A consumer brand sells cleaning appliances to people in flats and houses. It wants a window cleaning robot for large panes that are awkward or dangerous to reach, such as outer panes on upper floors. The owner sets it on upright glass by hand, presses one button and leaves it to wet and wipe the pane. It must keep its hold in every heading, sideways and upside down included. It must recognise both raised frames and the open edges of frameless panes.

If the mains fails, the robot must stay on the glass until someone fetches it. A safety rope is the last resort. The owner must be able to fill the water and wash the wiping surface without tools.

A contract manufacturer will build it, so assembly should need no skilled adjustment. The adapter and the rope already exist in the brand's range.

| Need | Target or limit |
|---|---|
| Volume | 30,000 a year |
| Outside size | at most 270 x 270 x 95 mm |
| Dry mass | at most 1.6 kg |
| Carried load, water and hanging lead | 0.15 kg |
| Cleaning rate in straight lanes | 1 m² in 3 min or less |
| Water | at least 50 ml |
| Supply | 24 V, 3 A adapter; 5.5 x 2.5 mm plug with M10 x 0.75 locking collar |
| Hold after mains failure | at least 15 min |
| Safety rope | snap hook DIN 5299 C 60 x 6; fall load 750 N |
| Pull on the handle | 130 N |
| Edges | stops at frames and at open edges |
| Cost | at most €60 ex works, for a shelf price near €200 |

**Design reasoning**

## What holds it and what drags it

I size for the heaviest robot allowed: 1.6 kg plus 0.15 kg weighs 17.2 N. It must climb with that weight while dragging a wet pad. The tracks or wheels therefore need most of the suction, and the pad only enough to wipe and seal.

I choose a vacuum of 3 kPa. A chamber of 194 x 160 mm then gives 0.031 m² x 3,000 Pa = 93 N.

| Choice | Option | Outcome |
|---|---|---|
| Drive | Two spinning round pads | The wet cloth must wipe and grip at once, so grip changes with the spray. Rejected. |
| | Four wheels in the chamber | Each touches along a line. Rejected. |
| | Two polyurethane tracks in the chamber | Each lays about 53 x 15 mm of tread on wiped glass. Chosen. |
| Pad | Fixed to the chassis | The foam's stiffness decides how the suction is shared. Rejected. |
| | Floating on springs | The chamber roof's load goes to the tracks. Chosen. |
| Fan | Upright, wholly under the deck | The deck rises to 74 mm and the button to 95.5 mm, over the limit. Rejected. |
| | Upright, reaching into the handle | The deck stays at 64 mm. Chosen. |
| Spray | Pump and jet | Adds a pump and a hose. Rejected on cost. |
| | Vibrating mesh fed by a wick | Needs no pump, and only 1.5 W. Chosen. |

## Sharing the suction

The pad carrier slides 1.5 mm each way on four posts. Its four springs take 8 N from the tracks and the corner probes 3 to 4 N, which leaves about 82 N of the 93 N. The pad gets about 42 N from its own share of the vacuum and the springs.

With friction of 0.5 under the pad, climbing needs 0.5 x 42 + 17.2 = 38 N. At 0.6 the treads grip with 0.6 x 82 = 49 N. Of the total 124 N, the tracks need at least 72 N to climb. A fixed pad could not promise that share.

An EPDM lip closes the gap between carrier and chamber wall. The pad is cloth, foam and loop fabric, held by hook tape, so it peels off for washing.

## Tracks that lock when they stop

Each 27-tooth wheel has a pitch radius of 21.5 mm. Climbing takes 38 / 2 x 0.0215 = 0.41 N m per track. The worm gear motor is rated at 0.7 N m and limited to 1.4 N m. A worm with a small lead angle holds without a brake. Brushed motors without encoders suit the cost aim: a gyroscope gives heading and motor current gives load.

At 16 rpm the belt runs at 36 mm/s. A 200 mm lane cleans 1 m² in 1,000,000 / (200 x 36) = 139 s.

The drive wheel rests on the gearbox shaft at one end and on a stub pin at the other, which takes side load off the gearbox. A square steel hub spreads the torque into the acetal. The idler runs on two bronze bushes. There is no tensioner; the axles stand 52.7 mm apart where the belt asks for 52.5 mm.

The inside of each track case belongs to the vacuum chamber, so its sole sits on a foam gasket. One screw from below ties the chassis tray up to each case, because the vacuum pulls the tray away from that gasket.

## Air, and a failed mains

A 60 mm impeller at 21,000 rpm has a tip speed of 66 m/s. Density times tip speed squared is 5.2 kPa, so 3 kPa needs a pressure coefficient of about 0.58. That is plausible but must be tested. The exhaust passes three heat sinks on the motor and leaves by a closed duct through the rear wall.

The fan is wound for 18 V. On a 14.8 V battery, less a diode, it turns at about 79% speed. That keeps 63% of the vacuum and takes about half of 45 W. The pack holds 14.8 x 0.65 = 9.6 Wh, or 25 minutes for the fan alone, before losses.

## Frames, open edges and the rope

Each corner has a sprung arm with a free roller, and a probe that slides inside it. A flag on the probe leaves a light beam clear only on glass. A drop over an edge or a push from a frame ahead or behind cuts the beam, and so does a dead emitter. One sensor does two jobs, which serves the cost aim.

The beam is cut about 3 mm past an open edge. Another 27 mm of forward travel remains before the pad's opening reaches that edge, or about 0.75 s at full speed.

The rope hooks on a 5 mm hardened pin across a bay in the rear wall. With 13 mm between the middles of its seats, 750 N bends it to 750 x 13 / 4 / 12.3 = 198 MPa. With the hook in the middle, each 4 mm seat in the chassis carries about 375 / (4 x 5) = 19 MPa. The 6 mm hook has 9 mm between the seats; lying against one, it loads that seat with about 460 N, or 23 MPa.

## Water in any heading

The tank's inside is about 3,040 mm² by 21 mm, or roughly 60 ml after draft and fittings. A felt mat spans its length and height and feeds a cotton wick. With the robot's right side down, the felt must lift the last water about 90 mm, which is to be tested. A spring presses mat and wick on the 16 mm mesh disc. A breather patch lets air in.

## Materials and processes

At 30,000 a year moulds pay for most shapes. They ask for even walls, draft and few slides.

| Pieces | Material | Process and its demand |
|---|---|---|
| Shell, handle cap | ABS, painted | Moulded; one slide makes the shell's vents and socket hole |
| Chassis | PC-ABS | Moulded; one slide for the rope bay |
| Handle well and rim, nozzle panel, carrier, tank, track cases | ABS | Moulded; one outer case fits both sides |
| Power button; filler plug | PC; TPU | Moulded; the plug's soft bead strips from the mould |
| Fan inlet, volute, duct | PC-ABS | Moulded |
| Impeller and shroud | PA6-GF30 | Moulded, welded, balanced on two rims |
| Wheels and corner pieces | Acetal | Moulded |
| Drive hubs | Stainless steel | Sintered; straight sides |
| Corner sleeves | Brass | Turned |
| Heat sinks | Aluminium 6063-T6 | Extruded and sawn |
| Atomiser retainer | Stainless steel 304 | Stamped |
| Carrier gasket | EPDM | Rubber moulded |
| Springs; circuit boards | Stainless steel 304; FR4 | Coiled; etched and placed |
| Pad layers, tapes, foam gaskets, felt, atomiser seals | Fabric, foam, felt, silicone | Die cut |

Gear motors, fan motor, belts, battery, sensors, atomiser, pins, bushes and connectors are bought.

## Leads, assembly and service

No lead crosses a turning joint. Supply, speaker and button leads have loops, so the shell can stand open behind the chassis while plugged in. A silicone tube joins the chamber to a pressure sensor on the main board.

Corner units go on the chassis first, then the rope pin, track modules, fan, tank, nozzle panel, board, duct and battery. The carrier follows from below. The shell, with its handle, speaker and socket, closes the body with four screws from below. Two tray screws, the pad and the filler plug finish it. For service, pull out the filler plug, peel off the pad and take out the four shell screws.

## Check against the brief

| Target | Verdict |
|---|---|
| Size | Met: 245 x 245 x 85.5 mm over rollers and button, of 270 x 270 x 95 mm allowed |
| Dry mass, 1.6 kg | To be weighed: 1.3 kg planned; a tally of parts points to about 1.46 kg |
| Carried load, 0.15 kg, every heading | Climbing to be tested: 49 N grip against 38 N; both friction values are assumed. Turning on the spot missed by calculation: a pull of 30 N against 25 N grip on one track |
| 1 m² in 3 min | Met by calculation: 2.3 min in straight lanes, turns excluded |
| Water, 50 ml | Met: about 60 ml; with the nozzle upward, about 6 ml of it lies behind the mat, out of reach |
| Adapter | Plug fits the socket's 2.45 mm pin, 6.3 mm mouth and M10 x 0.75 nose. Power to be tested: fan 45, tracks 14.4, atomiser 1.5, electronics 5 and charger 4.7 would make 70.6 of 72 W before conversion losses, which exceed the 1.4 W left. Charging therefore pauses while the tracks drive, which leaves 72 - 65.9 = 6.1 W for losses. The battery then fills only at a standstill, so the robot refuses to start until the pack can hold it for 15 minutes |
| Hold for 15 min | To be tested: 25 min for the fan alone, or 21 min with 5 W of electronics, before losses. At 63% of the vacuum the treads grip with about 0.6 x 47 = 28 N against 17.2 N; grip falls with battery voltage, and its value at the end of the 15 min has to be worked out |
| Rope, 750 N | To be drop-tested; the plastic seats are the critical place |
| Handle, 130 N | To be tested: a pull in the middle puts about 42 N on each front cap screw and 33 N on each of the four shell screws |
| Frames and open edges | To be tested on real panes; the arms do not feel a frame at the robot's side, so the controller breaks off a turn that the gyroscope shows to be blocked, and gains room by short drives between small turns |
| 30,000 a year | Processes suit it; 25 injection moulds are needed |
| €60 ex works | Not costed; served by brushed motors, single corner sensors, the shared outer case and the pumpless spray. The parts and moulds must be priced before release |
| Filling and washing without tools | Met: the filler plug pulls out by hand, and the pad peels off its hook tape |
| No skilled adjustment | Open: the belts need no setting, but each impeller is balanced on its motor; how a machine can measure and mill it without a skilled hand must be settled with the manufacturer |

Weak spots remain. Turning on the spot is estimated at up to 0.64 N m on one track, close to the rated 0.7 N m. That is a pull of 30 N, where the assumed friction gives each track a grip of about 25 N, so turning is missed by calculation: the treads would slip. The pad must press less, with softer springs and with vents through its outer part, so that only a narrower inner face seals, until a turn stays safely below that grip; how far has to be worked out and tested, and it will wipe less firmly. The model that follows doesn't have this pad, which holds up its release. Beside a frame a 6 mm strip stays unwiped, and in each corner a patch of about 26 x 26 mm. There is no emergency stop for the fan, since stopping it would drop the robot; a short press halts only the tracks. The controller's rules for charging, starting and blocked turns aren't in the model yet; they must be written and tried out before the robot is sold.

design.py (build123d, millimetres) builds the pieces and their assembly, and ends with product, the parts list, where each made piece names the folder of its shop programs. Its other words: bodies: what moves as one, the first standing still; joins: how the copies of a body hold; joints: a tree, each at 0 in the pose drawn; loose: taken away before the rest moves; lifted: off the floor for this move; stops: copies that meet at the end of a range; couples: gears, screws, belts and cables; rolls: how it runs on the floor; springs: their two ends; cables: drawn only; order: each copy with the way it comes from, and how far; show: about six seconds of the product at work; along: threaded on before the wire is fixed; bends: pressed aside as the other moves; yearly: how many are made in a year; spec: the ratings, loads, sizes and flows of such a product; drives: what moves each axis; tools: tool points with their payload. Part 1 of 3:

FILE: design.py
"""Square window cleaning robot: two tracks inside a vacuum chamber, a wiping pad, a spray nozzle and four corner feelers."""

import math

from build123d import *


# Mouldings and screws
WALL = 2
RIB = 1.3
DRAFT = 1
RIB_DRAFT = 0.6
BLEND = 0.8  # of inside corners between walls
PLAY = 0.2
LEAD_IN, GRIP, PRESS, BUSH_PRESS = 0.4, 4, 0.06, 0.09  # of a seat: its chamfer, straight length, and interference on a pin and on a bush
SPIGOT = 1.2  # height and thickness of the lips that locate one moulding in another
DIRECTOR = 0.35  # height of the beads that melt in an ultrasonic weld
SKIN_LEFT = 1.4  # floor of a blind screw hole
SCREW, SCREW_L, PILOT, PASS, BOSS = 2.9, 9.5, 2.3, 3.2, 6
SMALL, SMALL_L, SMALL_PILOT, SMALL_PASS, SMALL_BOSS = 2.2, 6.5, 1.75, 2.5, 4.8
WASHER_SCREW_L, WASHER_HEAD = 8, 8.5
M3, M3_L, M3_PASS, M3_SINK = 3, 6, 3.4, 6.8  # countersunk screws, ISO 10642, with a locking patch

# Shell; the glass is z = 0
HALF = 120
CORNER = 112  # centre of the corner radii and of the corner rollers
SEAM_Z, DECK_Z = 22, 64
CEILING_Z = DECK_Z - WALL
SKIN = [(SEAM_Z, HALF), (55, 118.3), (56.5, 116.8), (61.5, 116.5), (DECK_Z, 114)]  # height, half width
TIER_SEAM = 0.4  # groove round the foot of the top tier
ROOM = [(SEAM_Z - 1, 118.05), (54.2, 116.3), (55.7, 114.8), (60.7, 114.5), (CEILING_Z, 113.2)]
DECK_RIB_X, DECK_RIB_Y, DECK_RIB_Z = 60, 99, 58
BOSS_Z = 54.5  # tips of the bosses under the deck
TOWER_X, TOWER_Y, TOWER_BORE = 108, 76, 7
TOWERS = [(side * TOWER_X, y) for side in (-1, 1) for y in (-TOWER_Y, TOWER_Y)]
SPEAKER_AT, SPEAKER_Z = (-69, -74), 61
SOUND_SLOT, SOUND_ROW, SOUND_PITCH, SOUND_STAGGER = (8.5, 1.3), 5, 9.7, 6.1
PLUG_AT, PLUG_SIZE, PLUG_GAP = (75, -75), (38, 21.5, 4.8), 0.5  # width, length, corner radius
NAIL_W, NAIL_BEVEL, NAIL_ROOM, NAIL_REACH = 26, 1.5, 0.9, 3  # the seat's rear wall slopes, and leads a fingernail under the lid
PLUG_UNDERCUT, PLUG_STEM, PLUG_BEAD, PLUG_BEAD_AT = 0.8, 10, 0.15, 6.5  # the bead seals in the tank's neck
NICHE_X, NICHE_Y, NICHE_W = 60, 111, 24
NICHE_Z, JACK_Z = 36, 47
VENT_Z, VENT_SIZE, VENT_PITCH, VENTS = 43.7, (2.4, 13.4), 4, 11  # exhaust in the rear wall
LOOM_X, LOOM_FORKS, LOOM_Z, LOOM_WIRE, LOOM_PITCH = -55, (-22, 30, 86), 50.5, 1.1, 1.2  # forks under the deck hold the wires of speaker and button

# Handle
WELL_SIZE, WELL_Z, DISH_R, WELL_FLANGE = (79, 175, 27), 61, 30, 4
WELL_SCREWS = [(side * 46, y) for side in (-1, 1) for y in (-55, 0, 55)]
PEDESTAL = (16.3, 64, 22.5, 34, 3)  # half width, half length, half width and half length of the bulge, corner radius
CAP = (19, 68.5, 26.5, 38, 5)
SHELF_Z, RIM_Z, CAP_Z, TOP_Z = 74, 79, 81, 85
CAP_SCREW_X, CAP_SCREW_Y = 8.5, (-28, 50)
CAP_SCREWS = [(side * CAP_SCREW_X, y) for side in (-1, 1) for y in CAP_SCREW_Y]
CAP_RIB_X, CAP_RIB_L, CAP_RIB_Z = 11.5, 118, 77.5
BUTTON_Y, BUTTON_W, BUTTON_R, BUTTON_PROUD = -48, 17.4, 2.7, 0.5
BUTTON_FLOAT = 0.35  # under the cap, so that the cap never holds the switch down
BUTTON_Z = TOP_Z - WALL - BUTTON_FLOAT
KEY_BOARD_SIZE, KEY_BOARD_R, KEY_BOARD_Z = (24, 22), 1.5, 75
KEY_SCREWS = [(-8.5, 7), (8.5, 7)]  # from the button's middle
KEY_WIRES_Y, KEY_WIRE_PITCH = -8.5, 3.6
SWITCH_W, SWITCH_H, SWITCH_BODY, SWITCH_KEY, SWITCH_TRAVEL = 6, 4.3, 3.5, 3.5, 0.25

# Nozzle panel and spray
PANEL = (98, 69, SEAM_Z + 0.1, 42.3)  # width at the base and at the top, height of both
PANEL_FACE, PANEL_R = (79.5, 62, 25.3, 39), 2
PANEL_FACE_Y, PANEL_FLANGE_Y, PANEL_WALL = -115, -116.5, 1.8
PANEL_TAB_X, PANEL_TAB_W, PANEL_TAB_Z = 38, 8, 16
NOZZLE_Z, NOZZLE_D, NOZZLE_THROAT = 30.5, 9.6, 8.6
DISC_D, DISC_T, SEAL_T, SEAL_SQUEEZED, SEAL_BORE = 16, 0.7, 2, 1.7, 9
RETAINER_Y, RETAINER_SIZE, RETAINER_T, RETAINER_HOLE, RETAINER_SCREW_X = -109.3, (34, 19.4, 6), 1.5, 8.4, 13
NOZZLE_END_Y = RETAINER_Y - RETAINER_T - PLAY
DISC_Y = RETAINER_Y + SEAL_SQUEEZED
SEAT_Y = DISC_Y + DISC_T + SEAL_SQUEEZED
SEAT_D = 19.4
TANK_LEFT, TANK_RIGHT, TANK_FRONT, TANK_BACK, TANK_NOSE = -19, 94, -92, -65, -104  # holds 60 ml
TANK_Z, TANK_TOP = 18.5, 43.5
TANK_BAY = (7.5, -54)  # half width and back of the room for the wick's spring
TANK_SCREWS = [(-14, -60), (40, -97), (78, -97)]
MOUTH, NECK_Z, NECK_GASKET_T = (30, 13, 3.5), 58.6, 2  # filler neck
BREATHER_AT, BREATHER_HOLE, BREATHER_D, BREATHER_T = (20, -78), 2, 8, 0.3  # lets air in as the water goes
WICK_D, WICK_L, MAT_SIZE, MAT_X = 6, 35, (106, 21, 3), 37.5
MAT_Y = DISC_Y + DISC_T + WICK_L + MAT_SIZE[2]
WICK_SPRING_D, WICK_WIRE, WICK_SPRING_L, WICK_FREE = 5, 0.35, 9.5, 14  # presses mat and wick on the disc with 1 N
CRADLES = [(MAT_Y - 8, WICK_D), (MAT_Y + 5, WICK_SPRING_D)]  # place, and diameter of what lies in each

# Chassis
BASE_Z, BAND = 12, 119.5
FLOOR_Z = BASE_Z + WALL
TRAY, TRAY_Z = (194, 160, 10), 5.5  # roof of the vacuum chamber
TRAY_TOP = TRAY_Z + WALL
GRILLE, GRILLE_HOLE = [(7, 10), (11.2, 16), (15.4, 22), (19.6, 28), (23.8, 34), (28, 40)], 2.4  # radius and holes of each ring
INTAKE_DISH, GRILLE_Z = (76, 61), TRAY_Z + 2  # the grille lies sunk in a dish
PLENUM, PLENUM_Z = (62, 68), 13
GUIDE_AT, GUIDE_Z = 68, 26  # ribs that locate the shell
FORK_X, FORK_Y, FORK_Z = 101, 12, 29  # forks for the corner leads
NIPPLE_AT, NIPPLE_D, NIPPLE_Z = (-27.5, 42), 3.1, 15.5  # pressure tap
BATTERY_AT, BATTERY_SIZE = (-51, -92), (58, 24, 30)
BATTERY_PAD, BATTERY_PAD_AT = (40, 14, 3), (-55, -96.5)
ROPE_Y, ROPE_PIN_D, ROPE_PIN_L = 114.5, 5, 20  # rope eye: a pin across a bay in the rear wall
ROPE_BAY, ROPE_BACK, ROPE_ROOF = (76, 56), 103, 25  # wide enough for a snap hook DIN 5299 C 60 x 6 to go on and swing
ROPE_SEAT, ROPE_BOSS, ROPE_RIB_Z = 4, 10, 20.5  # length of the pin's seats, their diameter, top of the ribs behind them

# Pad and its carrier
CARRIER_Z, CARRIER_T, CARRIER_NOTCH, NOTCH_R = 7, 2.5, 98.5, 12
CARRIER_TOP = CARRIER_Z + CARRIER_T
# The carrier floats, so that the vacuum on the chamber's roof goes wholly to the tracks: at 3 kPa they get 82 N and the pad 42 N
CARRIER_FLOAT, CARRIER_X, CARRIER_Y, CARRIER_GAP, CARRIER_LAND = 1.5, 109, 58, 3.3, (5.5, 7)  # gap and land count from the tray
CARRIER_POSTS = [(s * CARRIER_X, t * CARRIER_Y) for s in (-1, 1) for t in (-1, 1)]
CARRIER_GUIDE = (7, 6.5)  # slots across the robot, so that the posts slide freely however the two mouldings shrink
CARRIER_SPRING_D, CARRIER_WIRE, CARRIER_SPRING_L, CARRIER_FREE = 8.5, 0.6, 10, 14.5  # 2 N each
DOME_Z = CARRIER_TOP + CARRIER_SPRING_L
CARRIER_POST_Z = DOME_Z + WALL + CARRIER_FLOAT
LIP_T, LIP_SQUEEZE, LIP_FLANGE = 0.8, 0.4, 5.2  # the carrier's gasket slides on the tray's wall
TAPE, TAPE_AT, TAPE_T, CORNER_TAPE = (100, 12), 109.5, 1, (86, 96, 115.5)
PAD_HALF, PAD_NOTCH, PAD_LAYERS = 116.5, 96, (2, 4, 1.5)  # cloth, foam, loop backing
PAD_SQUEEZE = sum(PAD_LAYERS) - CARRIER_Z  # of the foam, under the pad's own share of the vacuum
PAD_GAP, BINDING_T = 2.2, 1  # from the tray to the pad's inner edge; tape on that edge and in the notches
STITCH_PITCH, STITCH_SLANT, STITCHES = 3.2, 20, 59

# Corner units; only the rollers and the probes' feet lie outside
ARM_L, ARM_H, ARM_WEB, ARM_EYE, ARM_SWING = 24, 7.2, 2.4, 10.2, 6
ARM_Z = FLOOR_Z + 0.3
PIVOT_X = CORNER - ARM_L
PIVOT_TOP = ARM_Z + ARM_H + 0.3
RETURN_AT, RETURN_Z, RETURN_D, RETURN_WIRE, RETURN_L, RETURN_FREE = 11, 18, 5, 0.6, 12, 14.5  # return spring
RETURN_RAMP = (3.2, 5.5)  # reach and height of the ramp that squeezes it as the arm goes down
ROLLER_Z, ROLLER_D, COLLAR_Z, COLLAR_D, ROLLER_TOP = 1.2, 20, 10, 21, 11.6
SLEEVE_Z, SLEEVE_FLANGE, SLEEVE_FLANGE_T, JOURNAL, SLEEVE_D = 5.5, 10, 1, 8, 7
SLEEVE_BORE, SPRING_BORE, SPRING_BORE_L = 4.2, 5.5, 5
SLEEVE_L, JOURNAL_L = ARM_Z + ARM_H - SLEEVE_Z, ARM_Z - SLEEVE_Z
FOOT_D, FOOT_H, STEM, PROBE_DROP = 15, 4.5, 4, 3
FOOT_TIP_R, FOOT_RAMP = 5, 30  # the ramp is higher than the drop, so the foot climbs back over a pane's edge
PROBE_PILOT = (1.6, 8)  # diameter and depth of the hole for the flag's screw
FLAG_Z = ARM_Z + ARM_H + PROBE_DROP
KEY_FLATS, KEY_H = 3, 1  # flats on the stem key it in the flag
PROBE_TOP = FLAG_Z + KEY_H
PROBE_SPRING_D, PROBE_WIRE, PROBE_FREE = 5.1, 0.3, 14
PROBE_SPRING_L = SLEEVE_Z + SPRING_BORE_L - FOOT_H
FLAG_W, FLAG_T, FLAG_REACH = 6.8, 2.2, 10
FINGER_T, FINGER_POST, FINGER_BAR, BEAM_CLEAR = 1.6, 2.6, 3.3, 1.2  # a post beside the beam and a bar over it
SENSOR_Y, SENSOR_Z, SENSOR_EAR, SENSOR_PEG, BEAM_Z = 90.5, 28, 1.8, 3.8, 30.5

# Track modules
TRACK_X, TRACK_R, BELT_W = 80.5, 25, 15
PITCH, WHEEL_TEETH, BELT_TEETH = 5, 27, 48  # round teeth of the HTD 5M form
BELT_RUN, BELT_TAKE_UP = PITCH * (BELT_TEETH - WHEEL_TEETH) / 2, 0.2  # the pins stand further apart than the belt asks, to keep it taut
WHEELBASE = BELT_RUN + BELT_TAKE_UP
AXLE = WHEELBASE / 2
PITCH_R = PITCH * WHEEL_TEETH / (2 * math.pi)
TIP_R, BACK_R, TOOTH_R, TOOTH_H = 20.9, 22.6, 1.4, 2
WHEEL_AT, WHEEL_W, FLANGE_R, FLANGE_T, RIM_R, HUB_R, SPOKES, SPOKE = 3, 18, 23.5, 1.2, 17.3, 5.8, 8, 1.6
BELT_AT = 4.5  # like all places across a module, from the gearbox's face
MOTOR_X = TRACK_X - BELT_AT - BELT_W / 2
CASE_R, CASE_WALL, CASE_SPLIT, CASE_W, CASE_LOW, LAP = 26.5, 2.4, 12, 21.7, 16.5, 1.5
LUG_X, LUG_T = 58.2, 2.5
EAR_W, EAR_T = 8, 3
INNER_EAR, OUTER_EAR = (49, -10, -5), (45, -4, 29.8)  # along the track, underside above the axle, across
TIE_Y, TIE_EAR_T = 9.5, 4.8  # a third inner ear, under the motor, holds the tray up on the gasket against the vacuum
TIE_Z, TIE_PASS, TIE_RECESS, TIE_BOSS = 7, 2.8, 4.8, 7.4  # its screw comes from below, and the head lies sunk in the tray
TIES = [(side * (MOTOR_X + INNER_EAR[2]), TIE_Y) for side in (-1, 1)]
PIN_D, PIN_END, IDLER_PIN_L, STUB_PIN_L, IDLER_RECESS = 3.98, 27.3, 26, 12, 3.3  # pins 4 f7
BUSH_BORE, BUSH_D, BUSH_L = 4.01, 8, 4  # ISO 2795, bore 4 G7
DRIVE_HUB_R, HUB_FLATS, HUB_L, HUB_PLAY = 8.2, 9.5, 7, 0.04  # a sintered square spreads the shaft's torque into the drive wheel
WHEEL_FLOAT = 0.2  # on that square and on the stub pin, so that the wheel follows both without binding
TRACK_OPENING = (CASE_W - CASE_WALL, 104, 1)
TRACK_OPENING_X = MOTOR_X + (CASE_W + CASE_WALL) / 2
TRACK_GASKET_W, TRACK_GASKET_T = 3.6, 1.5
GEARBOX, GEARBOX_END, GEARBOX_HOLES, GEARBOX_BOSS = (46, 32, 25), 14.5, (33, 18), 10
CAN_D, CAN_L, TAG_L, TAG_AT = 24.4, 31, 8, 8
SHAFT_D, SHAFT_FLAT, SHAFT_OUT, FLAT_L = 6, 5.5, 14, 11
GEARBOX_MID = GEARBOX_END - GEARBOX[0] / 2
CAN_END = GEARBOX_END - GEARBOX[0] - CAN_L
GEARBOX_SCREWS = [(GEARBOX_MID + s * GEARBOX_HOLES[0] / 2, t * GEARBOX_HOLES[1] / 2) for s in (-1, 1) for t in (-1, 1)]

# Fan
FAN_Z, FAN_GASKET_T = 14.4, 2
VOLUTE_Z = FAN_Z + WALL
VOLUTE_R, VOLUTE_GROWTH, VOLUTE_WALL, VOLUTE_H, VOLUTE_TOP = 32, 2.2, 1.8, 13.8, 2.5
OUTLET_X, OUTLET_Y, OUTLET_L, VOLUTE_EAR_T = 21, 46, 21, 1.6
FAN_SCREWS = [(-20, 37.5), (-20, -39), (20, -41), (12, 39)]
IMPELLER_D, EYE_D, BLADE_H, BLADE_T, BLADES, IMPELLER_T, IMPELLER_HUB = 60, 24, 6, 1.3, 7, 1.5, 9
BLADE_LINE = [(13.5, 0), (21, -30), (29, -52)]  # radius and angle; swept back
SHROUD_Z, SHROUD_NECK, WELD_GROOVE, WELD_SHEAR = 19.9, 2.7, 0.7, 0.3  # the grooves close on the blades, and melt as these sink in
BALANCE_RIM = (2, 0.7)  # width and height; both rims are milled to balance the impeller on its motor, ISO 21940 G6.3
IMPELLER_Z = SHROUD_Z + IMPELLER_T + BLADE_H
FAN_MOTOR_Z = VOLUTE_Z + VOLUTE_H + VOLUTE_TOP
FAN_MOTOR_D, FAN_MOTOR_L, FAN_MOTOR_BOSS, FAN_LEAD_Z, FAN_WIRE = 28, 38, 10, 35.3, 1.3
FAN_SHAFT, FAN_SHAFT_FLAT, FAN_SHAFT_OUT = 4, 3.5, 12
SINK_Z, SINK_L, SINK_BORE, SINK_WALL, SINK_R, SINK_GAP = 34, 16, 28.2, 1.4, 21, 6  # heat sinks on the motor
SINKS, FINS, FIN_T, FIN_PITCH = 3, 6, 1.2, 18
FAN_MOTOR_SCREWS = [(9.5 * math.sin(math.radians(a)), 9.5 * math.cos(math.radians(a))) for a in (0, 120, 240)]

# Fan duct: the exhaust rises out of the volute, passes through the heat sinks and leaves over the board by the rear wall
DUCT_WALL, DUCT_SPIGOT, DUCT_R = 1.2, 1.9, 22
DUCT_Z, DUCT_MOUTH_Z = 41.7, (35.5, 51.9)  # floor of the tube at the fan; floor and roof at its mouth
DUCT_SCREWS = [(-29, 0), (29, 0)]
DUCT_GASKET_W, DUCT_GASKET_T, DUCT_SQUEEZE = 3.4, 2, 0.75

# Main board
BOARD_SIZE, BOARD_R, BOARD_Y, BOARD_Z, BOARD_T = (124, 48), 2, 76, 22, 1.6
BOARD_TOP = BOARD_Z + BOARD_T
BOARD_HOLES = [(s * 57, t * 19) for s in (-1, 1) for t in (-1, 1)]  # places on the board are from its middle
BOARD_POSTS = [(10, -21), (10, 21)]
PRESSURE_AT, PRESSURE_PORT, TUBE_D, TUBE_BORE, TUBE_Z = (NIPPLE_AT[0], -14), 9.5, 4.5, 2.5, 38
# JST series: pitch, ends, depth, height of socket and of plug
VH, XH, PH, ZH = (3.96, 5.84, 9.7, 10, 16), (2.5, 4.9, 5.75, 7, 9.8), (2, 3.9, 4.5, 6, 8), (1.5, 3, 3.5, 4.5, 5.6)
VH_PIN, VH_PEG = (0.35, 1.7), (-1.5, 3.75, 1.4)  # holes of a VH header: y and diameter; the peg's x counts from the first pin
SOCKETS = {  # series, ways, x, y, turn; each kind of lead has a plug of its own
    "left motor": (XH, 2, -47.5, -18, 0), "right motor": (XH, 2, 47.5, -18, 0), "battery": (XH, 3, -37.5, -18, 0),
    "supply": (VH, 2, 38, 17, 0), "fan": (VH, 3, 35, -15.5, 0),
    "front left": (PH, 3, -57, -10.2, 90), "front right": (PH, 3, 57, -10.2, 90), "rear right": (PH, 3, 57, 10.2, 90), "rear left": (PH, 3, -57, 10.2, 90),
    "button": (PH, 4, -57, 0, 90), "atomiser": (PH, 2, 28.5, 2.5, 0), "speaker": (ZH, 2, -49, 2.5, 90),
}

# Bought speaker and supply socket
SPEAKER_D = 36  # outside diameter
SPEAKER_H = 5.5  # depth over all
SPEAKER_RIM = 2.4  # width of the gasket on the rim
SPEAKER_RIM_H = 0.7  # gasket thickness
SPEAKER_TRAY = 3  # basket depth, rim to floor
SPEAKER_FLOOR = 29  # diameter of the basket's floor
SPEAKER_CUP = 16  # magnet cup diameter
SPEAKER_VENT = 3  # vents in the floor
DC_PANEL_SOCKET_PIN = 2.45  # centre pin
DC_PANEL_SOCKET_MOUTH = 6.3  # opening for the plug
DC_PANEL_SOCKET_FLANGE = 13.8  # flange diameter
DC_PANEL_SOCKET_FLANGE_H = 2  # flange height
DC_PANEL_SOCKET_LOCK = 10  # thread M10 x 0.75 for the plug's locking collar
DC_PANEL_SOCKET_LOCK_L = 5  # its length before the flange
DC_PANEL_SOCKET_NECK = 12  # major diameter of the neck's thread
DC_PANEL_SOCKET_FLATS = 11  # across the neck's two flats
DC_PANEL_SOCKET_LEN = 14  # neck length behind the panel's front
DC_PANEL_SOCKET_DEEP = 10  # depth that the plug enters
DC_PANEL_SOCKET_PANEL = 2  # panel thickness as drawn
DC_PANEL_SOCKET_NUT = 14  # nut, across flats
DC_PANEL_SOCKET_NUT_H = 4.3  # nut height
DC_PANEL_SOCKET_TAGS = [[0, 0], [0, -4], [0, 4]]  # solder tags, as [x, y]: centre pin, sleeve, switch
DC_PANEL_SOCKET_TAG = [2.2, 0.4, 4.5]  # tag: width, thickness, length

ON = (Align.CENTER, Align.CENTER, Align.MIN)
UNDER = (Align.CENTER, Align.CENTER, Align.MAX)
CUT = Mode.SUBTRACT
SIDES = (-1, 1)
CORNERS = {"front left": (-1, -1), "front right": (1, -1), "rear right": (1, 1), "rear left": (-1, 1)}


# Features that the mouldings share

def lean(height, draft=DRAFT):
    return abs(height) * math.tan(math.radians(draft))


def four(x, y):
    return [(s * x, t * y) for s, t in CORNERS.values()]


def grown(size, by):
    return size[0] + 2 * by, size[1] + 2 * by, size[2] + by


def rounded(z, width, length, radius=0, at=(0, 0)):
    with BuildSketch(Plane.XY.offset(z)) as outline:
        with Locations(at):
            RectangleRounded(width, length, radius) if radius > 0 else Rectangle(width, length)
    return outline.sketch


def square(z, half):
    return rounded(z, 2 * half, 2 * half, half - CORNER)


def cornered(corners, plane=Plane.XY):
    """An outline through corners (x, y, radius)."""
    with BuildSketch(plane) as outline:
        with BuildLine():
            Polyline(*[c[:2] for c in corners], close=True)
        make_face()
        for x, y, radius in corners:
            if radius:
                fillet(outline.vertices().sort_by_distance((x, y, 0))[0], radius)
    return outline.sketch


def tapered(*sections):
    return Solid.make_loft([s.wire() for s in sections], ruled=True)


def drafted(outline, height, draft=DRAFT):
    """A level outline drawn up, or down if the height is negative, narrowing as it goes."""
    face = outline.face()
    solid = Solid.extrude_taper(face, (0, 0, abs(height)), draft)
    return solid if height > 0 else solid.mirror(Plane.XY.offset(face.center().Z))


def block(size, root, tip, at=(0, 0), draft=DRAFT):
    """A block of size (width, length, radius) at the height root, which narrows toward the height tip."""
    return drafted(rounded(root, *size, at=at), tip - root, draft)


def tiers(rows):
    """The body's rounded square through rows of height and half width, the widest first."""
    first, *rest = [drafted(square(z, half), far - z, math.degrees(math.atan2(half - slim, abs(far - z)))) for (z, half), (far, slim) in zip(rows, rows[1:])]
    return first.fuse(*rest) if rest else first


def blended(room, end):
    """A room with the edges of its lowest (0) or highest (-1) face rounded."""
    return room.fillet(BLEND, room.faces().sort_by(Axis.Z)[end].edges())


def ribs(places, root, tip, mode=Mode.ADD):
    """Square-ended ribs and pads, each (x, y, width, length)."""
    add([block((width, length, 0), root, tip, (x, y), RIB_DRAFT) for x, y, width, length in places], mode=mode)


def cones(spots, z0, z1, d0, d1, mode=Mode.ADD):
    (low, d_low), (high, d_high) = sorted([(z0, d0), (z1, d1)])
    with Locations(*[(x, y, low) for x, y in spots]):
        Cylinder(d0 / 2, high - low, align=ON, mode=mode) if d0 == d1 else Cone(d_low / 2, d_high / 2, high - low, align=ON, mode=mode)


def posts(spots, root, tip, d, mode=Mode.ADD):
    """Drafted round posts or pockets, d across at the tip."""
    cones(spots, root, tip, d + 2 * lean(tip - root, RIB_DRAFT), d, mode)


def holes(spots, z0, z1, d):
    cones(spots, z0, z1, d, d, CUT)


def seats(spots, mouth, floor, d, grip=GRIP):
    """Cored holes for pins and bushes: a lead-in, draft, and a straight grip at the far end."""
    way = math.copysign(1, floor - mouth)
    neck = floor - way * grip
    wide = d + 2 * lean(neck - mouth, RIB_DRAFT)
    with BuildPart() as pin:
        cones([(0, 0)], mouth, mouth + way * LEAD_IN, wide + 2 * LEAD_IN, wide)
        if abs(neck - mouth) > 2 * LEAD_IN:
            cones([(0, 0)], mouth + way * LEAD_IN, neck, wide, d)
        else:
            neck = mouth
        if grip:
            cones([(0, 0)], neck, floor, d, d)
    with Locations(*spots):
        add(pin.part, mode=CUT)


def pilots(spots, mouth, floor, d):
    """Drafted holes for tapping screws, d across where the thread bites."""
    seats(spots, mouth, floor, d + 0.08 - 2 * lean(floor - mouth, RIB_DRAFT), grip=0)


def countersinks(spots, mouth, far):
    holes(spots, mouth, far, M3_PASS)
    cones(spots, mouth, mouth + math.copysign((M3_SINK - M3_PASS) / 2, far - mouth), M3_SINK, M3_PASS, CUT)


def facing_front(y, z=0):
    """A plane across the robot whose normal points to the nozzle's side."""
    return Plane((0, y, z), x_dir=(1, 0, 0), z_dir=(0, -1, 0))


def d_shape(z, d, flat):
    with BuildSketch(Plane.XY.offset(z)) as outline:
        Circle(d / 2)
        with Locations((flat, 0)):
            Rectangle(d, d, mode=CUT)
    return outline.sketch


# Shell

def trapezium(y, size, grow=0):
    base, top, low, high = size
    slope = (base - top) / 2 / (high - low)
    out = grow * math.hypot(1, slope)
    wide, narrow = base / 2 + out + grow * slope, top / 2 + out - grow * slope
    corners = [(-wide, low - grow, 0), (wide, low - grow, 0), (narrow, high + grow, PANEL_R + grow), (-narrow, high + grow, PANEL_R + grow)]
    return facing_front(y) * cornered(corners)


def skin():
    return tiers(SKIN)


def skin_core():
    """The top tier's wall, carried on down into the ledge."""
    foot, half = SKIN[2]
    return tapered(square(foot - 1, half + 0.1), square(foot + 1, half - 0.1))


def niche(wall=0):
    """The recess in the rear wall that takes the supply plug."""
    return block(grown((NICHE_W, 30, 2.5), wall), DECK_Z, NICHE_Z - wall, (NICHE_X, NICHE_Y + 15))


def panel_notch():
    return Solid.extrude(trapezium(-HALF + 3 * WALL, PANEL, PLAY).face(), (0, -4 * WALL, 0))


def rope_arch(play=0):
    """The part of the rear wall that belongs to the chassis, round the rope's bay."""
    return block((ROPE_BAY[0] + 2 * (WALL + play) + 1, 2 * WALL * (1 + 4 * play), 0), SEAM_Z, ROPE_ROOF + ROPE_SEAT + play, (0, BAND))


def rear_wall(z):
    """A plane on the inside of the rear wall, facing the fan."""
    (low, foot), (high, head) = ROOM[:2]
    slope = (foot - head) / (high - low)
    return Plane((0, foot - slope * (z - low), z), x_dir=(1, 0, 0), z_dir=(0, -1, -slope))


def along_x(corners, width, x=0):
    """A side view through corners (y, z), drawn out across the robot."""
    return extrude(cornered([(y, z, 0) for y, z in corners], Plane.YZ.offset(x)), width / 2, both=True, mode=Mode.PRIVATE)


def jack_plane():
    return Plane((NICHE_X, NICHE_Y + lean(DECK_Z - JACK_Z), JACK_Z), x_dir=(1, 0, 0), z_dir=(0, 1, lean(1)))


def jack_hole():
    with BuildSketch(jack_plane().offset(-2 * WALL)) as hole:
        Circle(DC_PANEL_SOCKET_NECK / 2 + 0.1)
        Rectangle(2 * DC_PANEL_SOCKET_NECK, DC_PANEL_SOCKET_FLATS + PLAY, mode=Mode.INTERSECT)
    return hole.sketch


def vent_slots():
    with BuildSketch(facing_front(HALF - 3 * WALL, VENT_Z)) as slots:
        with GridLocations(VENT_PITCH, 0, VENTS, 1):
            SlotOverall(VENT_SIZE[1], VENT_SIZE[0], rotation=90)
    return slots.sketch


def make_shell():
    with BuildPart() as shell:
        add(skin())
        with BuildPart(mode=CUT):
            add(tiers(ROOM))
            add(niche(WALL), mode=CUT)
        foot, half = SKIN[2]
        add(tapered(square(foot - TIER_SEAM, half + TIER_SEAM), square(foot + TIER_SEAM, half + TIER_SEAM + 0.1)) - skin_core(), mode=CUT)
        add(niche(), mode=CUT)
        across = 2 * ROOM[2][1] + 1
        ribs([(0, side * DECK_RIB_Y, across, RIB) for side in SIDES], CEILING_Z, DECK_RIB_Z)
        ribs([(side * DECK_RIB_X, DECK_RIB_Y - 75, RIB, 150) for side in SIDES], CEILING_Z, DECK_RIB_Z)
        ribs([(side * (across / 4 + DECK_RIB_X / 2), y, across / 2 - DECK_RIB_X, RIB) for side in SIDES for y in (0, TOWER_Y)], CEILING_Z, DECK_RIB_Z)
        pad_x, pad_y = BATTERY_PAD_AT  # these ribs hold the battery down
        ribs([(pad_x + x, pad_y - 2.5, RIB + 0.2, 9) for x in (-15, 0, 15)], CEILING_Z, FLOOR_Z + BATTERY_SIZE[2] + BATTERY_PAD[2] - 1)
        ribs([(LOOM_X, y, 6, RIB) for y in LOOM_FORKS], CEILING_Z, LOOM_Z - 1.5)
        ribs([(LOOM_X, y, LOOM_WIRE + 0.1, 3) for y in LOOM_FORKS], LOOM_Z - 1.5, LOOM_Z + 5.6 * LOOM_PITCH, CUT)
        posts(TOWERS + WELL_SCREWS, CEILING_Z, BOSS_Z, BOSS)
        pilots(TOWERS + WELL_SCREWS, BOSS_Z, DECK_Z - SKIN_LEFT, PILOT)
        # opening for the handle well
        extrude(rounded(CEILING_Z, *WELL_SIZE), WALL, mode=CUT)
        # seat of the filler plug
        extrude(rounded(CEILING_Z, *grown(PLUG_SIZE, WALL + PLUG_GAP), at=PLUG_AT), -WALL)
        extrude(rounded(CEILING_Z, *grown(PLUG_SIZE, PLUG_GAP), at=PLUG_AT), WALL, mode=CUT)
        extrude(rounded(CEILING_Z, *grown(MOUTH, 0.5), at=PLUG_AT), -WALL, mode=CUT)
        edge, low = PLUG_AT[1] + PLUG_SIZE[1] / 2, CEILING_Z - NAIL_ROOM
        add(along_x([(edge - NAIL_REACH, DECK_Z), (edge - NAIL_REACH, low), (edge - PLUG_GAP, low), (edge + PLUG_GAP + NAIL_BEVEL, DECK_Z)], NAIL_W, PLUG_AT[0]), mode=CUT)
        # speaker ring and slots
        cones([SPEAKER_AT], CEILING_Z, SPEAKER_Z - 2, SPEAKER_D + 3, SPEAKER_D + 2.8)
        holes([SPEAKER_AT], SPEAKER_Z, SPEAKER_Z - 2, SPEAKER_D + 2 * PLAY)
        holes([SPEAKER_AT], CEILING_Z, SPEAKER_Z, SPEAKER_D - 2 * SPEAKER_RIM)
        with BuildSketch(Plane.XY.offset(CEILING_Z)):
            with Locations(SPEAKER_AT), Locations((-SOUND_PITCH, 0), (0, 0), (SOUND_PITCH, 0), *four(SOUND_STAGGER, SOUND_ROW)):
                SlotOverall(*SOUND_SLOT)
        extrude(amount=WALL, mode=CUT)
        # notches for the nozzle panel and the rope's bay, exhaust and supply socket
        add([panel_notch(), rope_arch(PLAY)], mode=CUT)
        extrude(vent_slots(), 4 * WALL, dir=(0, 1, 0), mode=CUT)
        extrude(jack_hole(), 3 * WALL, dir=jack_plane().z_dir, mode=CUT)
    return shell.part


def make_filler_plug():
    stem = grown(MOUTH, -0.1)
    bead = [(0.9, stem, -0.2), (0.15, MOUTH, PLUG_BEAD), (-0.15, MOUTH, PLUG_BEAD), (-1.2, stem, -0.2)]
    with BuildPart() as plug:
        extrude(rounded(0, *PLUG_SIZE), WALL)
        chamfer(plug.edges().group_by(Axis.Z)[-1], 0.3)
        chamfer(plug.edges().group_by(Axis.Z)[0], PLUG_UNDERCUT)
        add(block(stem, 0, -PLUG_STEM, draft=RIB_DRAFT))
        chamfer(plug.edges().group_by(Axis.Z)[0], 0.6)
        loft([rounded(z - PLUG_BEAD_AT, *grown(size, by)) for z, size, by in bead], ruled=True)
        add(block(grown(stem, -1.8), -PLUG_STEM, 0), mode=CUT)
        ribs([(0, 0, RIB + 0.2, MOUTH[1] - 2)], 0, 1 - PLUG_STEM)  # keeps the long sides on the neck
    return plug.part


def make_nozzle_panel():
    back = PANEL_FLANGE_Y + PANEL_WALL
    with BuildPart() as panel:
        loft([trapezium(PANEL_FLANGE_Y, PANEL), trapezium(-HALF - 1, PANEL, -lean(4))], ruled=True)
        extrude(trapezium(PANEL_FLANGE_Y, PANEL, 2.5), PANEL_WALL, dir=(0, 1, 0))  # lies behind the shell's wall
        split(bisect_by=Plane.XY.offset(PANEL[2]))
        add(skin(), mode=Mode.INTERSECT)
        extrude(trapezium(back, PANEL_FACE, PANEL_WALL), PANEL_FACE_Y + PANEL_WALL - back, dir=(0, 1, 0))
        loft([trapezium(-HALF, PANEL, -0.7), trapezium(PANEL_FACE_Y, PANEL_FACE)], ruled=True, mode=CUT)
        with Locations(*[(side * PANEL_TAB_X, PANEL_FLANGE_Y, PANEL_TAB_Z) for side in SIDES]):
            Box(PANEL_TAB_W, PANEL_WALL, PANEL[2] - PANEL_TAB_Z, align=(Align.CENTER, Align.MIN, Align.MIN))
        chamfer(panel.edges().group_by(Axis.Z)[0].filter_by(Axis.Y), 1)
        # nozzle, with a drain groove along its underside
        with Locations(facing_front(NOZZLE_END_Y, NOZZLE_Z)):
            Cone(6.2, 6.4, NOZZLE_END_Y - PANEL_FACE_Y - PANEL_WALL, align=ON)
            Cone(NOZZLE_THROAT / 2, NOZZLE_D / 2, NOZZLE_END_Y - PANEL_FACE_Y, align=ON, mode=CUT)
        loft([facing_front(y, NOZZLE_Z - NOZZLE_D / 2 + rise) * rounded(0, width, 2, at=(0, 0.7)) for y, rise, width in ((PANEL_FACE_Y, 0, 1.2), (NOZZLE_END_Y, 0.1, 1))], mode=CUT)
    return panel.part


# Handle

def waisted(z, size, inset=0):
    """The handle's outline: a bar that swells in the middle."""
    half, length, bulge, span, corner = size
    radius = (span**2 + (bulge - half) ** 2) / (2 * (bulge - half))
    with BuildSketch(Plane.XY.offset(z)) as outline:
        with Locations((bulge - radius, 0)):
            Circle(radius - inset)
        with Locations((radius - bulge, 0)):
            Circle(radius - inset, mode=Mode.INTERSECT)
        RectangleRounded(2 * (half - inset), 2 * (length - inset), max(corner - inset, 0.5))
    return outline.sketch


def dish(wall=0):
    """The hollow round the pedestal."""
    blend = math.sqrt(DISH_R**2 - (DISH_R - DECK_Z + WELL_Z) ** 2)
    with BuildPart() as hollow:
        extrude(rounded(WELL_Z - wall, *grown(WELL_SIZE, DISH_R + wall - blend - 1)), 2 * DISH_R)
        fillet(hollow.edges().group_by(Axis.Z)[0], DISH_R + wall)
    return hollow.part


def key_spots(spots):
    return [(x, BUTTON_Y + y) for x, y in spots]


def make_handle_well():
    flange_z = CEILING_Z - 1.8
    with BuildPart() as well:
        add(dish(WALL))
        split(bisect_by=Plane.XY.offset(flange_z), keep=Keep.BOTTOM)
        extrude(rounded(flange_z, *grown(WELL_SIZE, WELL_FLANGE)), CEILING_Z - flange_z)
        extrude(rounded(CEILING_Z, *grown(WELL_SIZE, -PLAY)), WALL)
        add(dish(), mode=CUT)
        # cups that take the shell's bosses
        posts(WELL_SCREWS, CEILING_Z, BOSS_Z - WALL, BOSS + 3.2)
        posts(WELL_SCREWS, CEILING_Z, BOSS_Z, BOSS + 2 * PLAY, CUT)
        holes(WELL_SCREWS, BOSS_Z, BOSS_Z - WALL, PASS)
        # pedestal, hollow above and below its shelf
        loft([waisted(WELL_Z, PEDESTAL, -0.8), waisted(WELL_Z + 0.3, PEDESTAL, -0.25), waisted(WELL_Z + 1, PEDESTAL), waisted(RIM_Z, PEDESTAL, lean(RIM_Z - WELL_Z))], ruled=True)
        loft([waisted(WELL_Z - WALL, PEDESTAL, WALL), waisted(SHELF_Z - WALL, PEDESTAL, WALL + lean(SHELF_Z - WELL_Z))], ruled=True, mode=CUT)
        loft([waisted(SHELF_Z, PEDESTAL, WALL + 0.25), waisted(RIM_Z, PEDESTAL, WALL + 0.15)], ruled=True, mode=CUT)
        holes(CAP_SCREWS, SHELF_Z, SHELF_Z - WALL, PASS)
        # seats of the button board, and the way for its plug
        floor = KEY_BOARD_Z + BOARD_T - SMALL_L - 0.6
        posts(key_spots(KEY_SCREWS), SHELF_Z - WALL, floor - SKIN_LEFT, SMALL_BOSS)
        posts(key_spots(KEY_SCREWS), SHELF_Z, KEY_BOARD_Z, SMALL_BOSS)
        posts(key_spots([(side * 10, -5) for side in SIDES]), SHELF_Z, KEY_BOARD_Z, 2.5)
        pilots(key_spots(KEY_SCREWS), KEY_BOARD_Z, floor, SMALL_PILOT)
        extrude(rounded(SHELF_Z, 15, 7, 1, (0, BUTTON_Y + KEY_WIRES_Y)), -WALL, mode=CUT)
    return well.part


def make_handle_rim():
    with BuildPart() as rim:
        loft([waisted(RIM_Z, CAP, 1.8), waisted(CAP_Z - 0.8, CAP, 0.3), waisted(CAP_Z, CAP, 0.3)], ruled=True)
        extrude(waisted(CAP_Z, CAP, WALL + 0.3), SPIGOT)  # spigot for the cap
        extrude(waisted(CAP_Z, CAP, WALL + 0.3 + SPIGOT), SPIGOT, mode=CUT)
        extrude(waisted(RIM_Z, PEDESTAL, WALL + 0.35), -SPIGOT)  # spigot in the pedestal
        loft([waisted(RIM_Z - SPIGOT, PEDESTAL, WALL + 1.55), waisted(CAP_Z, PEDESTAL, WALL + 1.45)], ruled=True, mode=CUT)
    return rim.part


def make_handle_cap():
    under = TOP_Z - WALL
    with BuildPart() as cap:
        loft([waisted(CAP_Z, CAP), waisted(under, CAP, 0.1), waisted(TOP_Z, CAP, 0.1 + WALL)], ruled=True)
        loft([waisted(CAP_Z, CAP, WALL), waisted(under, CAP, WALL + 0.2)], ruled=True, mode=CUT)
        extrude(rounded(under, *grown((BUTTON_W, BUTTON_W, BUTTON_R), 0.3), at=(0, BUTTON_Y)), WALL, mode=CUT)
        # ribs carry the pull of the hand to the bosses
        ribs([(side * CAP_RIB_X, 0, RIB, CAP_RIB_L) for side in SIDES] + [(0, y, 2 * CAP_RIB_X, RIB) for y in CAP_SCREW_Y], under, CAP_RIB_Z)
        posts(CAP_SCREWS, under, SHELF_Z, BOSS)
        pilots(CAP_SCREWS, SHELF_Z, TOP_Z - SKIN_LEFT, PILOT)
    return cap.part


def make_power_button():
    """Its origin is on top of the flange."""
    size, top = (BUTTON_W, BUTTON_W, BUTTON_R), TOP_Z + BUTTON_PROUD - BUTTON_Z
    with BuildPart() as button:
        add(block(size, 0, top))
        chamfer(button.edges().group_by(Axis.Z)[-1], 0.3)
        extrude(rounded(0, *grown(size, 1.5)), -1.1)
        add(blended(block(grown(size, -1.4), -1.1, top - 1.5), -1), mode=CUT)
        posts([(0, 0)], top - 1.5, KEY_BOARD_Z + BOARD_T + SWITCH_H - BUTTON_Z, 2.4)  # rests on the switch
    return button.part


def make_button_board():
    with BuildPart() as board:
        extrude(rounded(0, *KEY_BOARD_SIZE, KEY_BOARD_R), BOARD_T)
        holes(KEY_SCREWS, 0, BOARD_T, SMALL_PASS)
    return board.part


# Chassis

def on_board(spots):
    return [(x, BOARD_Y + y) for x, y in spots]


def track_ears(ear):
    along, under, across = ear
    return four(MOTOR_X + across, along), TRACK_R + under


def rope_bay():
    """The room of the rope's hook; the pin's lower seat stands in it as a ridge."""
    mouth, back = ROPE_BAY
    far = BAND + 1
    slim = lean(far - ROPE_BACK, RIB_DRAFT)

    def section(y, width, low, high):
        return facing_front(y, (low + high) / 2) * rounded(0, width, high - low)

    room = tapered(section(ROPE_BACK, back, FLOOR_Z + slim, ROPE_ROOF - slim), section(far, mouth, FLOOR_Z, ROPE_ROOF))
    seat = BASE_Z + ROPE_SEAT
    return room - tapered(section(ROPE_BACK, ROPE_BOSS + 2, BASE_Z, seat + slim), section(far, ROPE_BOSS, BASE_Z, seat))


def rope_housing():
    mouth, back = [width / 2 + WALL for width in ROPE_BAY]
    plan = [(-mouth, BAND - 1, 0), (-back, ROPE_BACK - WALL, 3), (back, ROPE_BACK - WALL, 3), (mouth, BAND - 1, 0)]
    return drafted(cornered(plan, Plane.XY.offset(FLOOR_Z)), ROPE_ROOF + WALL - FLOOR_Z, RIB_DRAFT)


def intake_dish(wall=0):
    with BuildPart() as hollow:
        cones([(0, 0)], TRAY_Z + wall, GRILLE_Z + wall, *INTAKE_DISH)
    return hollow.part


def carrier_guide():
    """The slot in a dome's roof, with its lead-in."""
    with BuildPart() as slot:
        with BuildSketch(Plane.XY.offset(DOME_Z)):
            SlotOverall(*CARRIER_GUIDE)
        extrude(amount=WALL)
        with BuildSketch(Plane.XY.offset(DOME_Z)):
            SlotOverall(*[size + 2 * LEAD_IN for size in CARRIER_GUIDE])
        extrude(amount=LEAD_IN, taper=45)
    return slot.part

def make_chassis():
    inside = grown(TRAY, -WALL)
    wide, long = inside[0] / 2, inside[1] / 2
    deep = BASE_Z + SKIN_LEFT
    with BuildPart() as chassis:
        # the black band, its floor and the sunk tray over the vacuum chamber
        add(tiers([(SEAM_Z, BAND), (BASE_Z + 0.4, BAND - 0.2), (BASE_Z, BAND - 0.6)]))
        add(tiers([(SEAM_Z, BAND - WALL + 0.1), (FLOOR_Z, BAND - WALL - 0.1)]), mode=CUT)
        add(block(TRAY, BASE_Z, TRAY_Z))
        chamfer(chassis.edges().group_by(Axis.Z)[0], 1)
        add(blended(block(inside, FLOOR_Z, TRAY_TOP), 0), mode=CUT)
        # ribs against the vacuum
        rib_z = FLOOR_Z - 1.5
        ribs([(0, side * 66, 2 * wide + 1, RIB) for side in SIDES] + [(x, 0, RIB, 2 * long + 1) for x in (-40, -20, 0, 20, 40)], TRAY_TOP, rib_z)
        ribs([(0, side * INNER_EAR[0], 2 * (MOTOR_X + INNER_EAR[2]), RIB) for side in SIDES] + [(0, y, 80, RIB) for y in (-25, 0, 25)], TRAY_TOP, rib_z)
        # fan intake
        cones([(0, 0)], TRAY_TOP, PLENUM_Z, PLENUM[1], PLENUM[1] - 0.2)
        add(intake_dish(WALL))
        posts([(0, 0)], PLENUM_Z, GRILLE_Z + WALL, PLENUM[0], CUT)
        add(intake_dish(), mode=CUT)
        posts([(0, 0)], GRILLE_Z, TRAY_Z, BOSS)  # stub of the sprue
        posts(FAN_SCREWS, TRAY_TOP, FAN_Z, BOSS)
        pilots(FAN_SCREWS, FAN_Z, TRAY_TOP, PILOT)
        cones([NIPPLE_AT], TRAY_TOP, NIPPLE_Z, NIPPLE_D + 0.05, NIPPLE_D - 0.1)
        posts([NIPPLE_AT], NIPPLE_Z, TRAY_Z, 1, CUT)
        # track modules
        for side in SIDES:
            extrude(rounded(TRAY_Z, *TRACK_OPENING, at=(side * TRACK_OPENING_X, 0)), WALL, mode=CUT)
        for ear, root in ((INNER_EAR, TRAY_TOP), (OUTER_EAR, FLOOR_Z)):
            spots, top = track_ears(ear)
            posts(spots, root, top, BOSS)
            pilots(spots, top, root - WALL + SKIN_LEFT, PILOT)
        posts(TIES, TRAY_TOP, TRACK_R - CASE_LOW, TIE_BOSS)
        posts(TIES, TRAY_Z, TIE_Z, TIE_RECESS, CUT)
        holes(TIES, TIE_Z, TRACK_R - CASE_LOW, TIE_PASS)
        # bosses of the main board and the tank, in the tray or on the floor
        for spots, top, d, pilot in ((on_board(BOARD_HOLES), BOARD_Z, BOSS, PILOT), (TANK_SCREWS, TANK_Z, SMALL_BOSS, SMALL_PILOT), (on_board(BOARD_POSTS), BOARD_Z, 3, 0)):
            for root, here in ((TRAY_TOP, [p for p in spots if abs(p[1]) < long]), (FLOOR_Z, [p for p in spots if abs(p[1]) > long])):
                posts(here, root, top, d)
                if pilot:
                    pilots(here, top, root - WALL + SKIN_LEFT, pilot)
        # battery pocket
        add(block((BATTERY_SIZE[0] + 3.4, BATTERY_SIZE[1] + 3.4, 2), FLOOR_Z, FLOOR_Z + 10, BATTERY_AT, RIB_DRAFT))
        add(block((BATTERY_SIZE[0] + 0.6, BATTERY_SIZE[1] + 0.6, 0.6), FLOOR_Z + 10, FLOOR_Z, BATTERY_AT, RIB_DRAFT), mode=CUT)
        # domes that guide the pad carrier and seat its springs
        posts(CARRIER_POSTS, FLOOR_Z, DOME_Z + WALL, CARRIER_SPRING_D + 4)
        posts(CARRIER_POSTS, BASE_Z, DOME_Z, CARRIER_SPRING_D + 0.6, CUT)
        with Locations(*CARRIER_POSTS):
            add(carrier_guide(), mode=CUT)
        # towers for the shell's screws
        posts(TOWERS, FLOOR_Z, BOSS_Z + 1.2, TOWER_BORE + 3.2)
        posts(TOWERS, BASE_Z, BOSS_Z - WALL, TOWER_BORE, CUT)
        cones(TOWERS, BOSS_Z, BOSS_Z + 1.2, BOSS + 2 * PLAY, BOSS + 1, CUT)
        holes(TOWERS, BOSS_Z - WALL, BOSS_Z, PASS)
        guide = tapered(rounded(FLOOR_Z, 3, RIB + 0.2), rounded(GUIDE_Z - 1.5, 2.75, RIB - 0.05), rounded(GUIDE_Z, 1.7, RIB - 0.1, at=(-0.5, 0)))
        with PolarLocations(BAND - 3.2, 4), Locations((0, -GUIDE_AT), (0, GUIDE_AT)):
            add(guide)
        # pockets for the nozzle panel's tabs
        tab_y = PANEL_FLANGE_Y + PANEL_WALL / 2
        cheek, back, front = (PANEL_TAB_W + RIB) / 2 + PLAY, (PANEL_WALL + RIB) / 2 + PLAY, PANEL_FLANGE_Y - PLAY
        for x in (-PANEL_TAB_X, PANEL_TAB_X):
            ribs([(x + side * cheek, tab_y - 0.1, RIB, PANEL_WALL + 3) for side in SIDES] + [(x, tab_y + back, 2 * cheek, RIB), (x, front - 0.75, RIB, 1.5)], FLOOR_Z, SEAM_Z)
        # forks for the corner leads
        ribs([(x, y, 6, RIB + 0.2) for x, y in four(FORK_X, FORK_Y)], FLOOR_Z, FORK_Z + 2.5)
        ribs([(x, y, 1.9, 3) for x, y in four(FORK_X, FORK_Y)], FORK_Z + 2.5, FORK_Z - 1.2, CUT)
        # rope eye: the bay's walls and the ribs behind it carry a fall into the floor and the tray
        top = ROPE_ROOF + ROPE_SEAT
        add([rope_housing(), rope_arch() & tiers([(SEAM_Z, BAND), (top, BAND - lean(top - SEAM_Z))])])
        posts([(0, ROPE_Y)], ROPE_ROOF, top, ROPE_BOSS - 0.6)
        for x in (-20, 0, 20):
            ribs([(x, (long + ROPE_BACK + 1) / 2, RIB + 0.3, ROPE_BACK + 1 - long)], FLOOR_Z, ROPE_RIB_Z)
            ribs([(x, (INNER_EAR[0] + long + 1.5) / 2, RIB + 0.4, long + 1.5 - INNER_EAR[0])], TRAY_TOP, ROPE_RIB_Z)
        add(rope_bay(), mode=CUT)
        seats([(0, ROPE_Y)], top, BASE_Z, ROPE_PIN_D - PRESS, top - BASE_Z)
        # corner units: pivot, slot whose ends stop the arm, spring pocket, sensor seat
        pivots = four(PIVOT_X, CORNER)
        cones(pivots, FLOOR_Z, ARM_Z, WASHER_HEAD, WASHER_HEAD)
        posts(pivots, ARM_Z, PIVOT_TOP, BOSS - 0.1)
        pilots(pivots, PIVOT_TOP, deep - 0.1, PILOT)
        swing = math.radians(ARM_SWING)
        with BuildSketch(Plane.XY.offset(BASE_Z)):
            for s, t in CORNERS.values():
                start, end = Vector(s * CORNER, t * CORNER), Vector(s * (PIVOT_X + ARM_L * math.cos(swing)), t * (CORNER - ARM_L * math.sin(swing)))
                SlotCenterPoint((start + end) / 2, start + (end - start).normalized() * PLAY, JOURNAL + 2 * PLAY)
        extrude(amount=WALL, mode=CUT)
        seat = CORNER - ARM_WEB / 2 - RETURN_L
        pockets = PIVOT_X + RETURN_AT
        ribs([(x, y, RETURN_D + 3.6, 5.6) for x, y in four(pockets, seat + 1.2)], FLOOR_Z, SEAM_Z)
        reach, rise = RETURN_RAMP
        foot = RETURN_Z + RETURN_D / 2
        ribs([(x, y, RIB + 0.3, reach + 0.8) for x, y in four(pockets, seat - reach / 2 - 0.6)], FLOOR_Z, foot + rise)
        ribs([(x, y, RETURN_D + 0.5, 6.1) for x, y in four(pockets, seat + 3)], SEAM_Z, RETURN_Z - RETURN_D / 2 - 0.1, CUT)
        add([along_x([(t * seat, foot), (t * seat, foot + rise), (t * (seat - reach), foot + rise)], RETURN_D + 0.4, s * pockets) for s, t in CORNERS.values()], mode=CUT)
        add([block((SMALL_BOSS + 0.3, SMALL_BOSS + SENSOR_PEG + 0.3, 2.4), FLOOR_Z, SENSOR_Z, at, RIB_DRAFT) for at in four(CORNER, SENSOR_Y + SENSOR_PEG / 2)])
        pilots(four(CORNER, SENSOR_Y) + four(CORNER, SENSOR_Y + SENSOR_PEG), SENSOR_Z, SENSOR_Z - SMALL_L, SMALL_PILOT)
        add([block((2.5, SENSOR_PEG + 2.5, 1.1), BASE_Z, SENSOR_Z - SMALL_L - SKIN_LEFT, at, RIB_DRAFT) for at in four(CORNER, SENSOR_Y + SENSOR_PEG / 2)], mode=CUT)
        # intake grille
        with BuildSketch(Plane.XY.offset(GRILLE_Z)):
            for radius, count in GRILLE:
                with PolarLocations(radius, count):
                    Circle(GRILLE_HOLE / 2)
        extrude(amount=WALL, mode=CUT)
    return chassis.part


def dowel(d, length):
    with BuildPart() as pin:
        cones([(0, 0)], 0, length, d, d)
        chamfer(pin.edges().filter_by(GeomType.CIRCLE), LEAD_IN)
    return pin.part


def make_rope_eye_pin():
    return dowel(ROPE_PIN_D, ROPE_PIN_L)


# Die-cut pieces: each is given by its rules, the outline first

def rule(width, length, radius):
    return [(x, y, radius) for x, y in four(width / 2, length / 2)]


def notched(half, notch, radius):
    corner = [(half, notch, 1), (notch, notch, radius), (notch, half, 1)]
    return [(c * x - s * y, s * x + c * y, r) for c, s in ((1, 0), (0, 1), (-1, 0), (0, -1)) for x, y, r in corner]


def corner_tape_rule(grow=0):
    near, far, end = CORNER_TAPE[0] - grow, CORNER_TAPE[1] + grow, CORNER_TAPE[2] + grow
    centre = CARRIER_NOTCH + NOTCH_R
    return [(near, near, centre - near), (end, near, 1), (end, far, 1), (far, far, centre - far), (far, end, 1), (near, end, 1)]


PAD_NOTCH_R = NOTCH_R + CARRIER_NOTCH - PAD_NOTCH
PAD_RULES = [notched(PAD_HALF, PAD_NOTCH, PAD_NOTCH_R), rule(*grown(TRAY, PAD_GAP))]
TRACK_GASKET_RULES = [rule(TRACK_OPENING[0] + 2 * TRACK_GASKET_W, TRACK_OPENING[1] + 3 * TRACK_GASKET_W, 2), rule(*TRACK_OPENING)]
FAN_GASKET_RULES = [PLENUM[1] + 1, PLENUM[0] - 1]
DUCT_END = (2 * (DUCT_R + lean(HALF, RIB_DRAFT)) + DUCT_WALL, DUCT_MOUTH_Z[1] - DUCT_MOUTH_Z[0] + DUCT_WALL, 2.2)  # the middle of its walls
DUCT_GASKET_RULES = [rule(*grown(DUCT_END, side * DUCT_GASKET_W / 2)) for side in (1, -1)]
NECK_GASKET_RULES = [rule(*grown(MOUTH, 3.6)), rule(*grown(MOUTH, 0.5))]
SEAL_RULES = [DISC_D, SEAL_BORE]
TAPE_RULES = [rule(*TAPE, 1)]
CORNER_TAPE_RULES = [corner_tape_rule()]
BATTERY_PAD_RULES = [rule(*BATTERY_PAD[:2], 2)]
MAT_RULES = [rule(*MAT_SIZE[:2], 3)]


def die_cut(rules, thickness):
    """A flat piece; a rule is a list of corners or a diameter."""
    with BuildPart() as piece:
        with BuildSketch():
            for line in rules:
                mode = Mode.ADD if line is rules[0] else CUT
                add(cornered(line), mode=mode) if isinstance(line, list) else Circle(line / 2, mode=mode)
        extrude(amount=thickness)
    return piece.part


def make_pad_cloth():
    return die_cut(PAD_RULES, PAD_LAYERS[0])


def make_pad_foam():
    return die_cut(PAD_RULES, PAD_LAYERS[1])


def make_pad_backing():
    return die_cut(PAD_RULES, PAD_LAYERS[2])


def make_hook_tape():
    return die_cut(TAPE_RULES, TAPE_T)


def make_corner_tape():
    return die_cut(CORNER_TAPE_RULES, TAPE_T)


def make_duct_gasket():
    return die_cut(DUCT_GASKET_RULES, DUCT_GASKET_T)


def make_track_gasket():
    return die_cut(TRACK_GASKET_RULES, TRACK_GASKET_T)


def make_fan_gasket():
    return die_cut(FAN_GASKET_RULES, FAN_GASKET_T)


def make_neck_gasket():
    return die_cut(NECK_GASKET_RULES, NECK_GASKET_T)


def make_atomiser_seal():
    return die_cut(SEAL_RULES, SEAL_T)


def make_battery_pad():
    return die_cut(BATTERY_PAD_RULES, BATTERY_PAD[2])


def make_wick_mat():
    return die_cut(MAT_RULES, MAT_SIZE[2])


def make_pad_seam():
    """Overlock stitches round one edge of the pad, which lies at y = 0."""
    thick = sum(PAD_LAYERS) - PAD_SQUEEZE
    with BuildPart() as seam:
        Cylinder(thick / 2 - 0.5, 2 * PAD_NOTCH - 1, rotation=(0, 90, 0))
        fillet(seam.edges().filter_by(GeomType.CIRCLE), 2.5)
        with GridLocations(STITCH_PITCH, 0, STITCHES, 1):
            Cylinder(thick / 2 - 0.1, 0.65 * STITCH_PITCH, rotation=(0, 90 - STITCH_SLANT, 0))
        Box(2 * PAD_NOTCH, thick, thick, align=(Align.CENTER, Align.MAX, Align.CENTER), mode=Mode.INTERSECT)
    return seam.part


def binding(outline):
    """Tape that is sewn round an edge of the pad; only the part that lies on the edge is drawn."""
    thick = sum(PAD_LAYERS) - PAD_SQUEEZE
    with BuildPart() as tape:
        extrude(outline, thick / 2 - 0.1, both=True)
    return tape.part


def make_pad_binding():
    return binding(rounded(0, *grown(TRAY, PAD_GAP)) - rounded(0, *grown(TRAY, PAD_GAP - BINDING_T)))


def make_notch_binding():
    near, far = PAD_NOTCH, PAD_NOTCH + BINDING_T
    return binding(cornered([(near, near, PAD_NOTCH_R), (PAD_HALF, near, 0), (PAD_HALF, far, 0), (far, far, PAD_NOTCH_R - BINDING_T), (far, PAD_HALF, 0), (near, PAD_HALF, 0)]))


def make_carrier_gasket():
    """A V that opens to the outside air, which presses its lip on the tray. Its origin is on top of the carrier."""
    wall, low = CARRIER_GAP - 0.05, 0.2 - CARRIER_T
    tip = -LIP_SQUEEZE - lean(BASE_Z - CARRIER_TOP)
    section = [(LIP_FLANGE, 0), (LIP_FLANGE, LIP_T), (wall - LIP_T - 0.1, LIP_T), (wall - LIP_T - 0.15, low + LIP_T), (1.85, low + LIP_T),
               (tip + 0.5, LIP_T), (tip, LIP_T), (tip, 0.15), (1.45, low), (wall - 0.05, low), (wall, 0)]
    with BuildPart() as gasket:
        sweep(cornered([(TRAY[0] / 2 + d, z, 0) for d, z in section], Plane.XZ), rounded(0, *TRAY).wire())
    return gasket.part
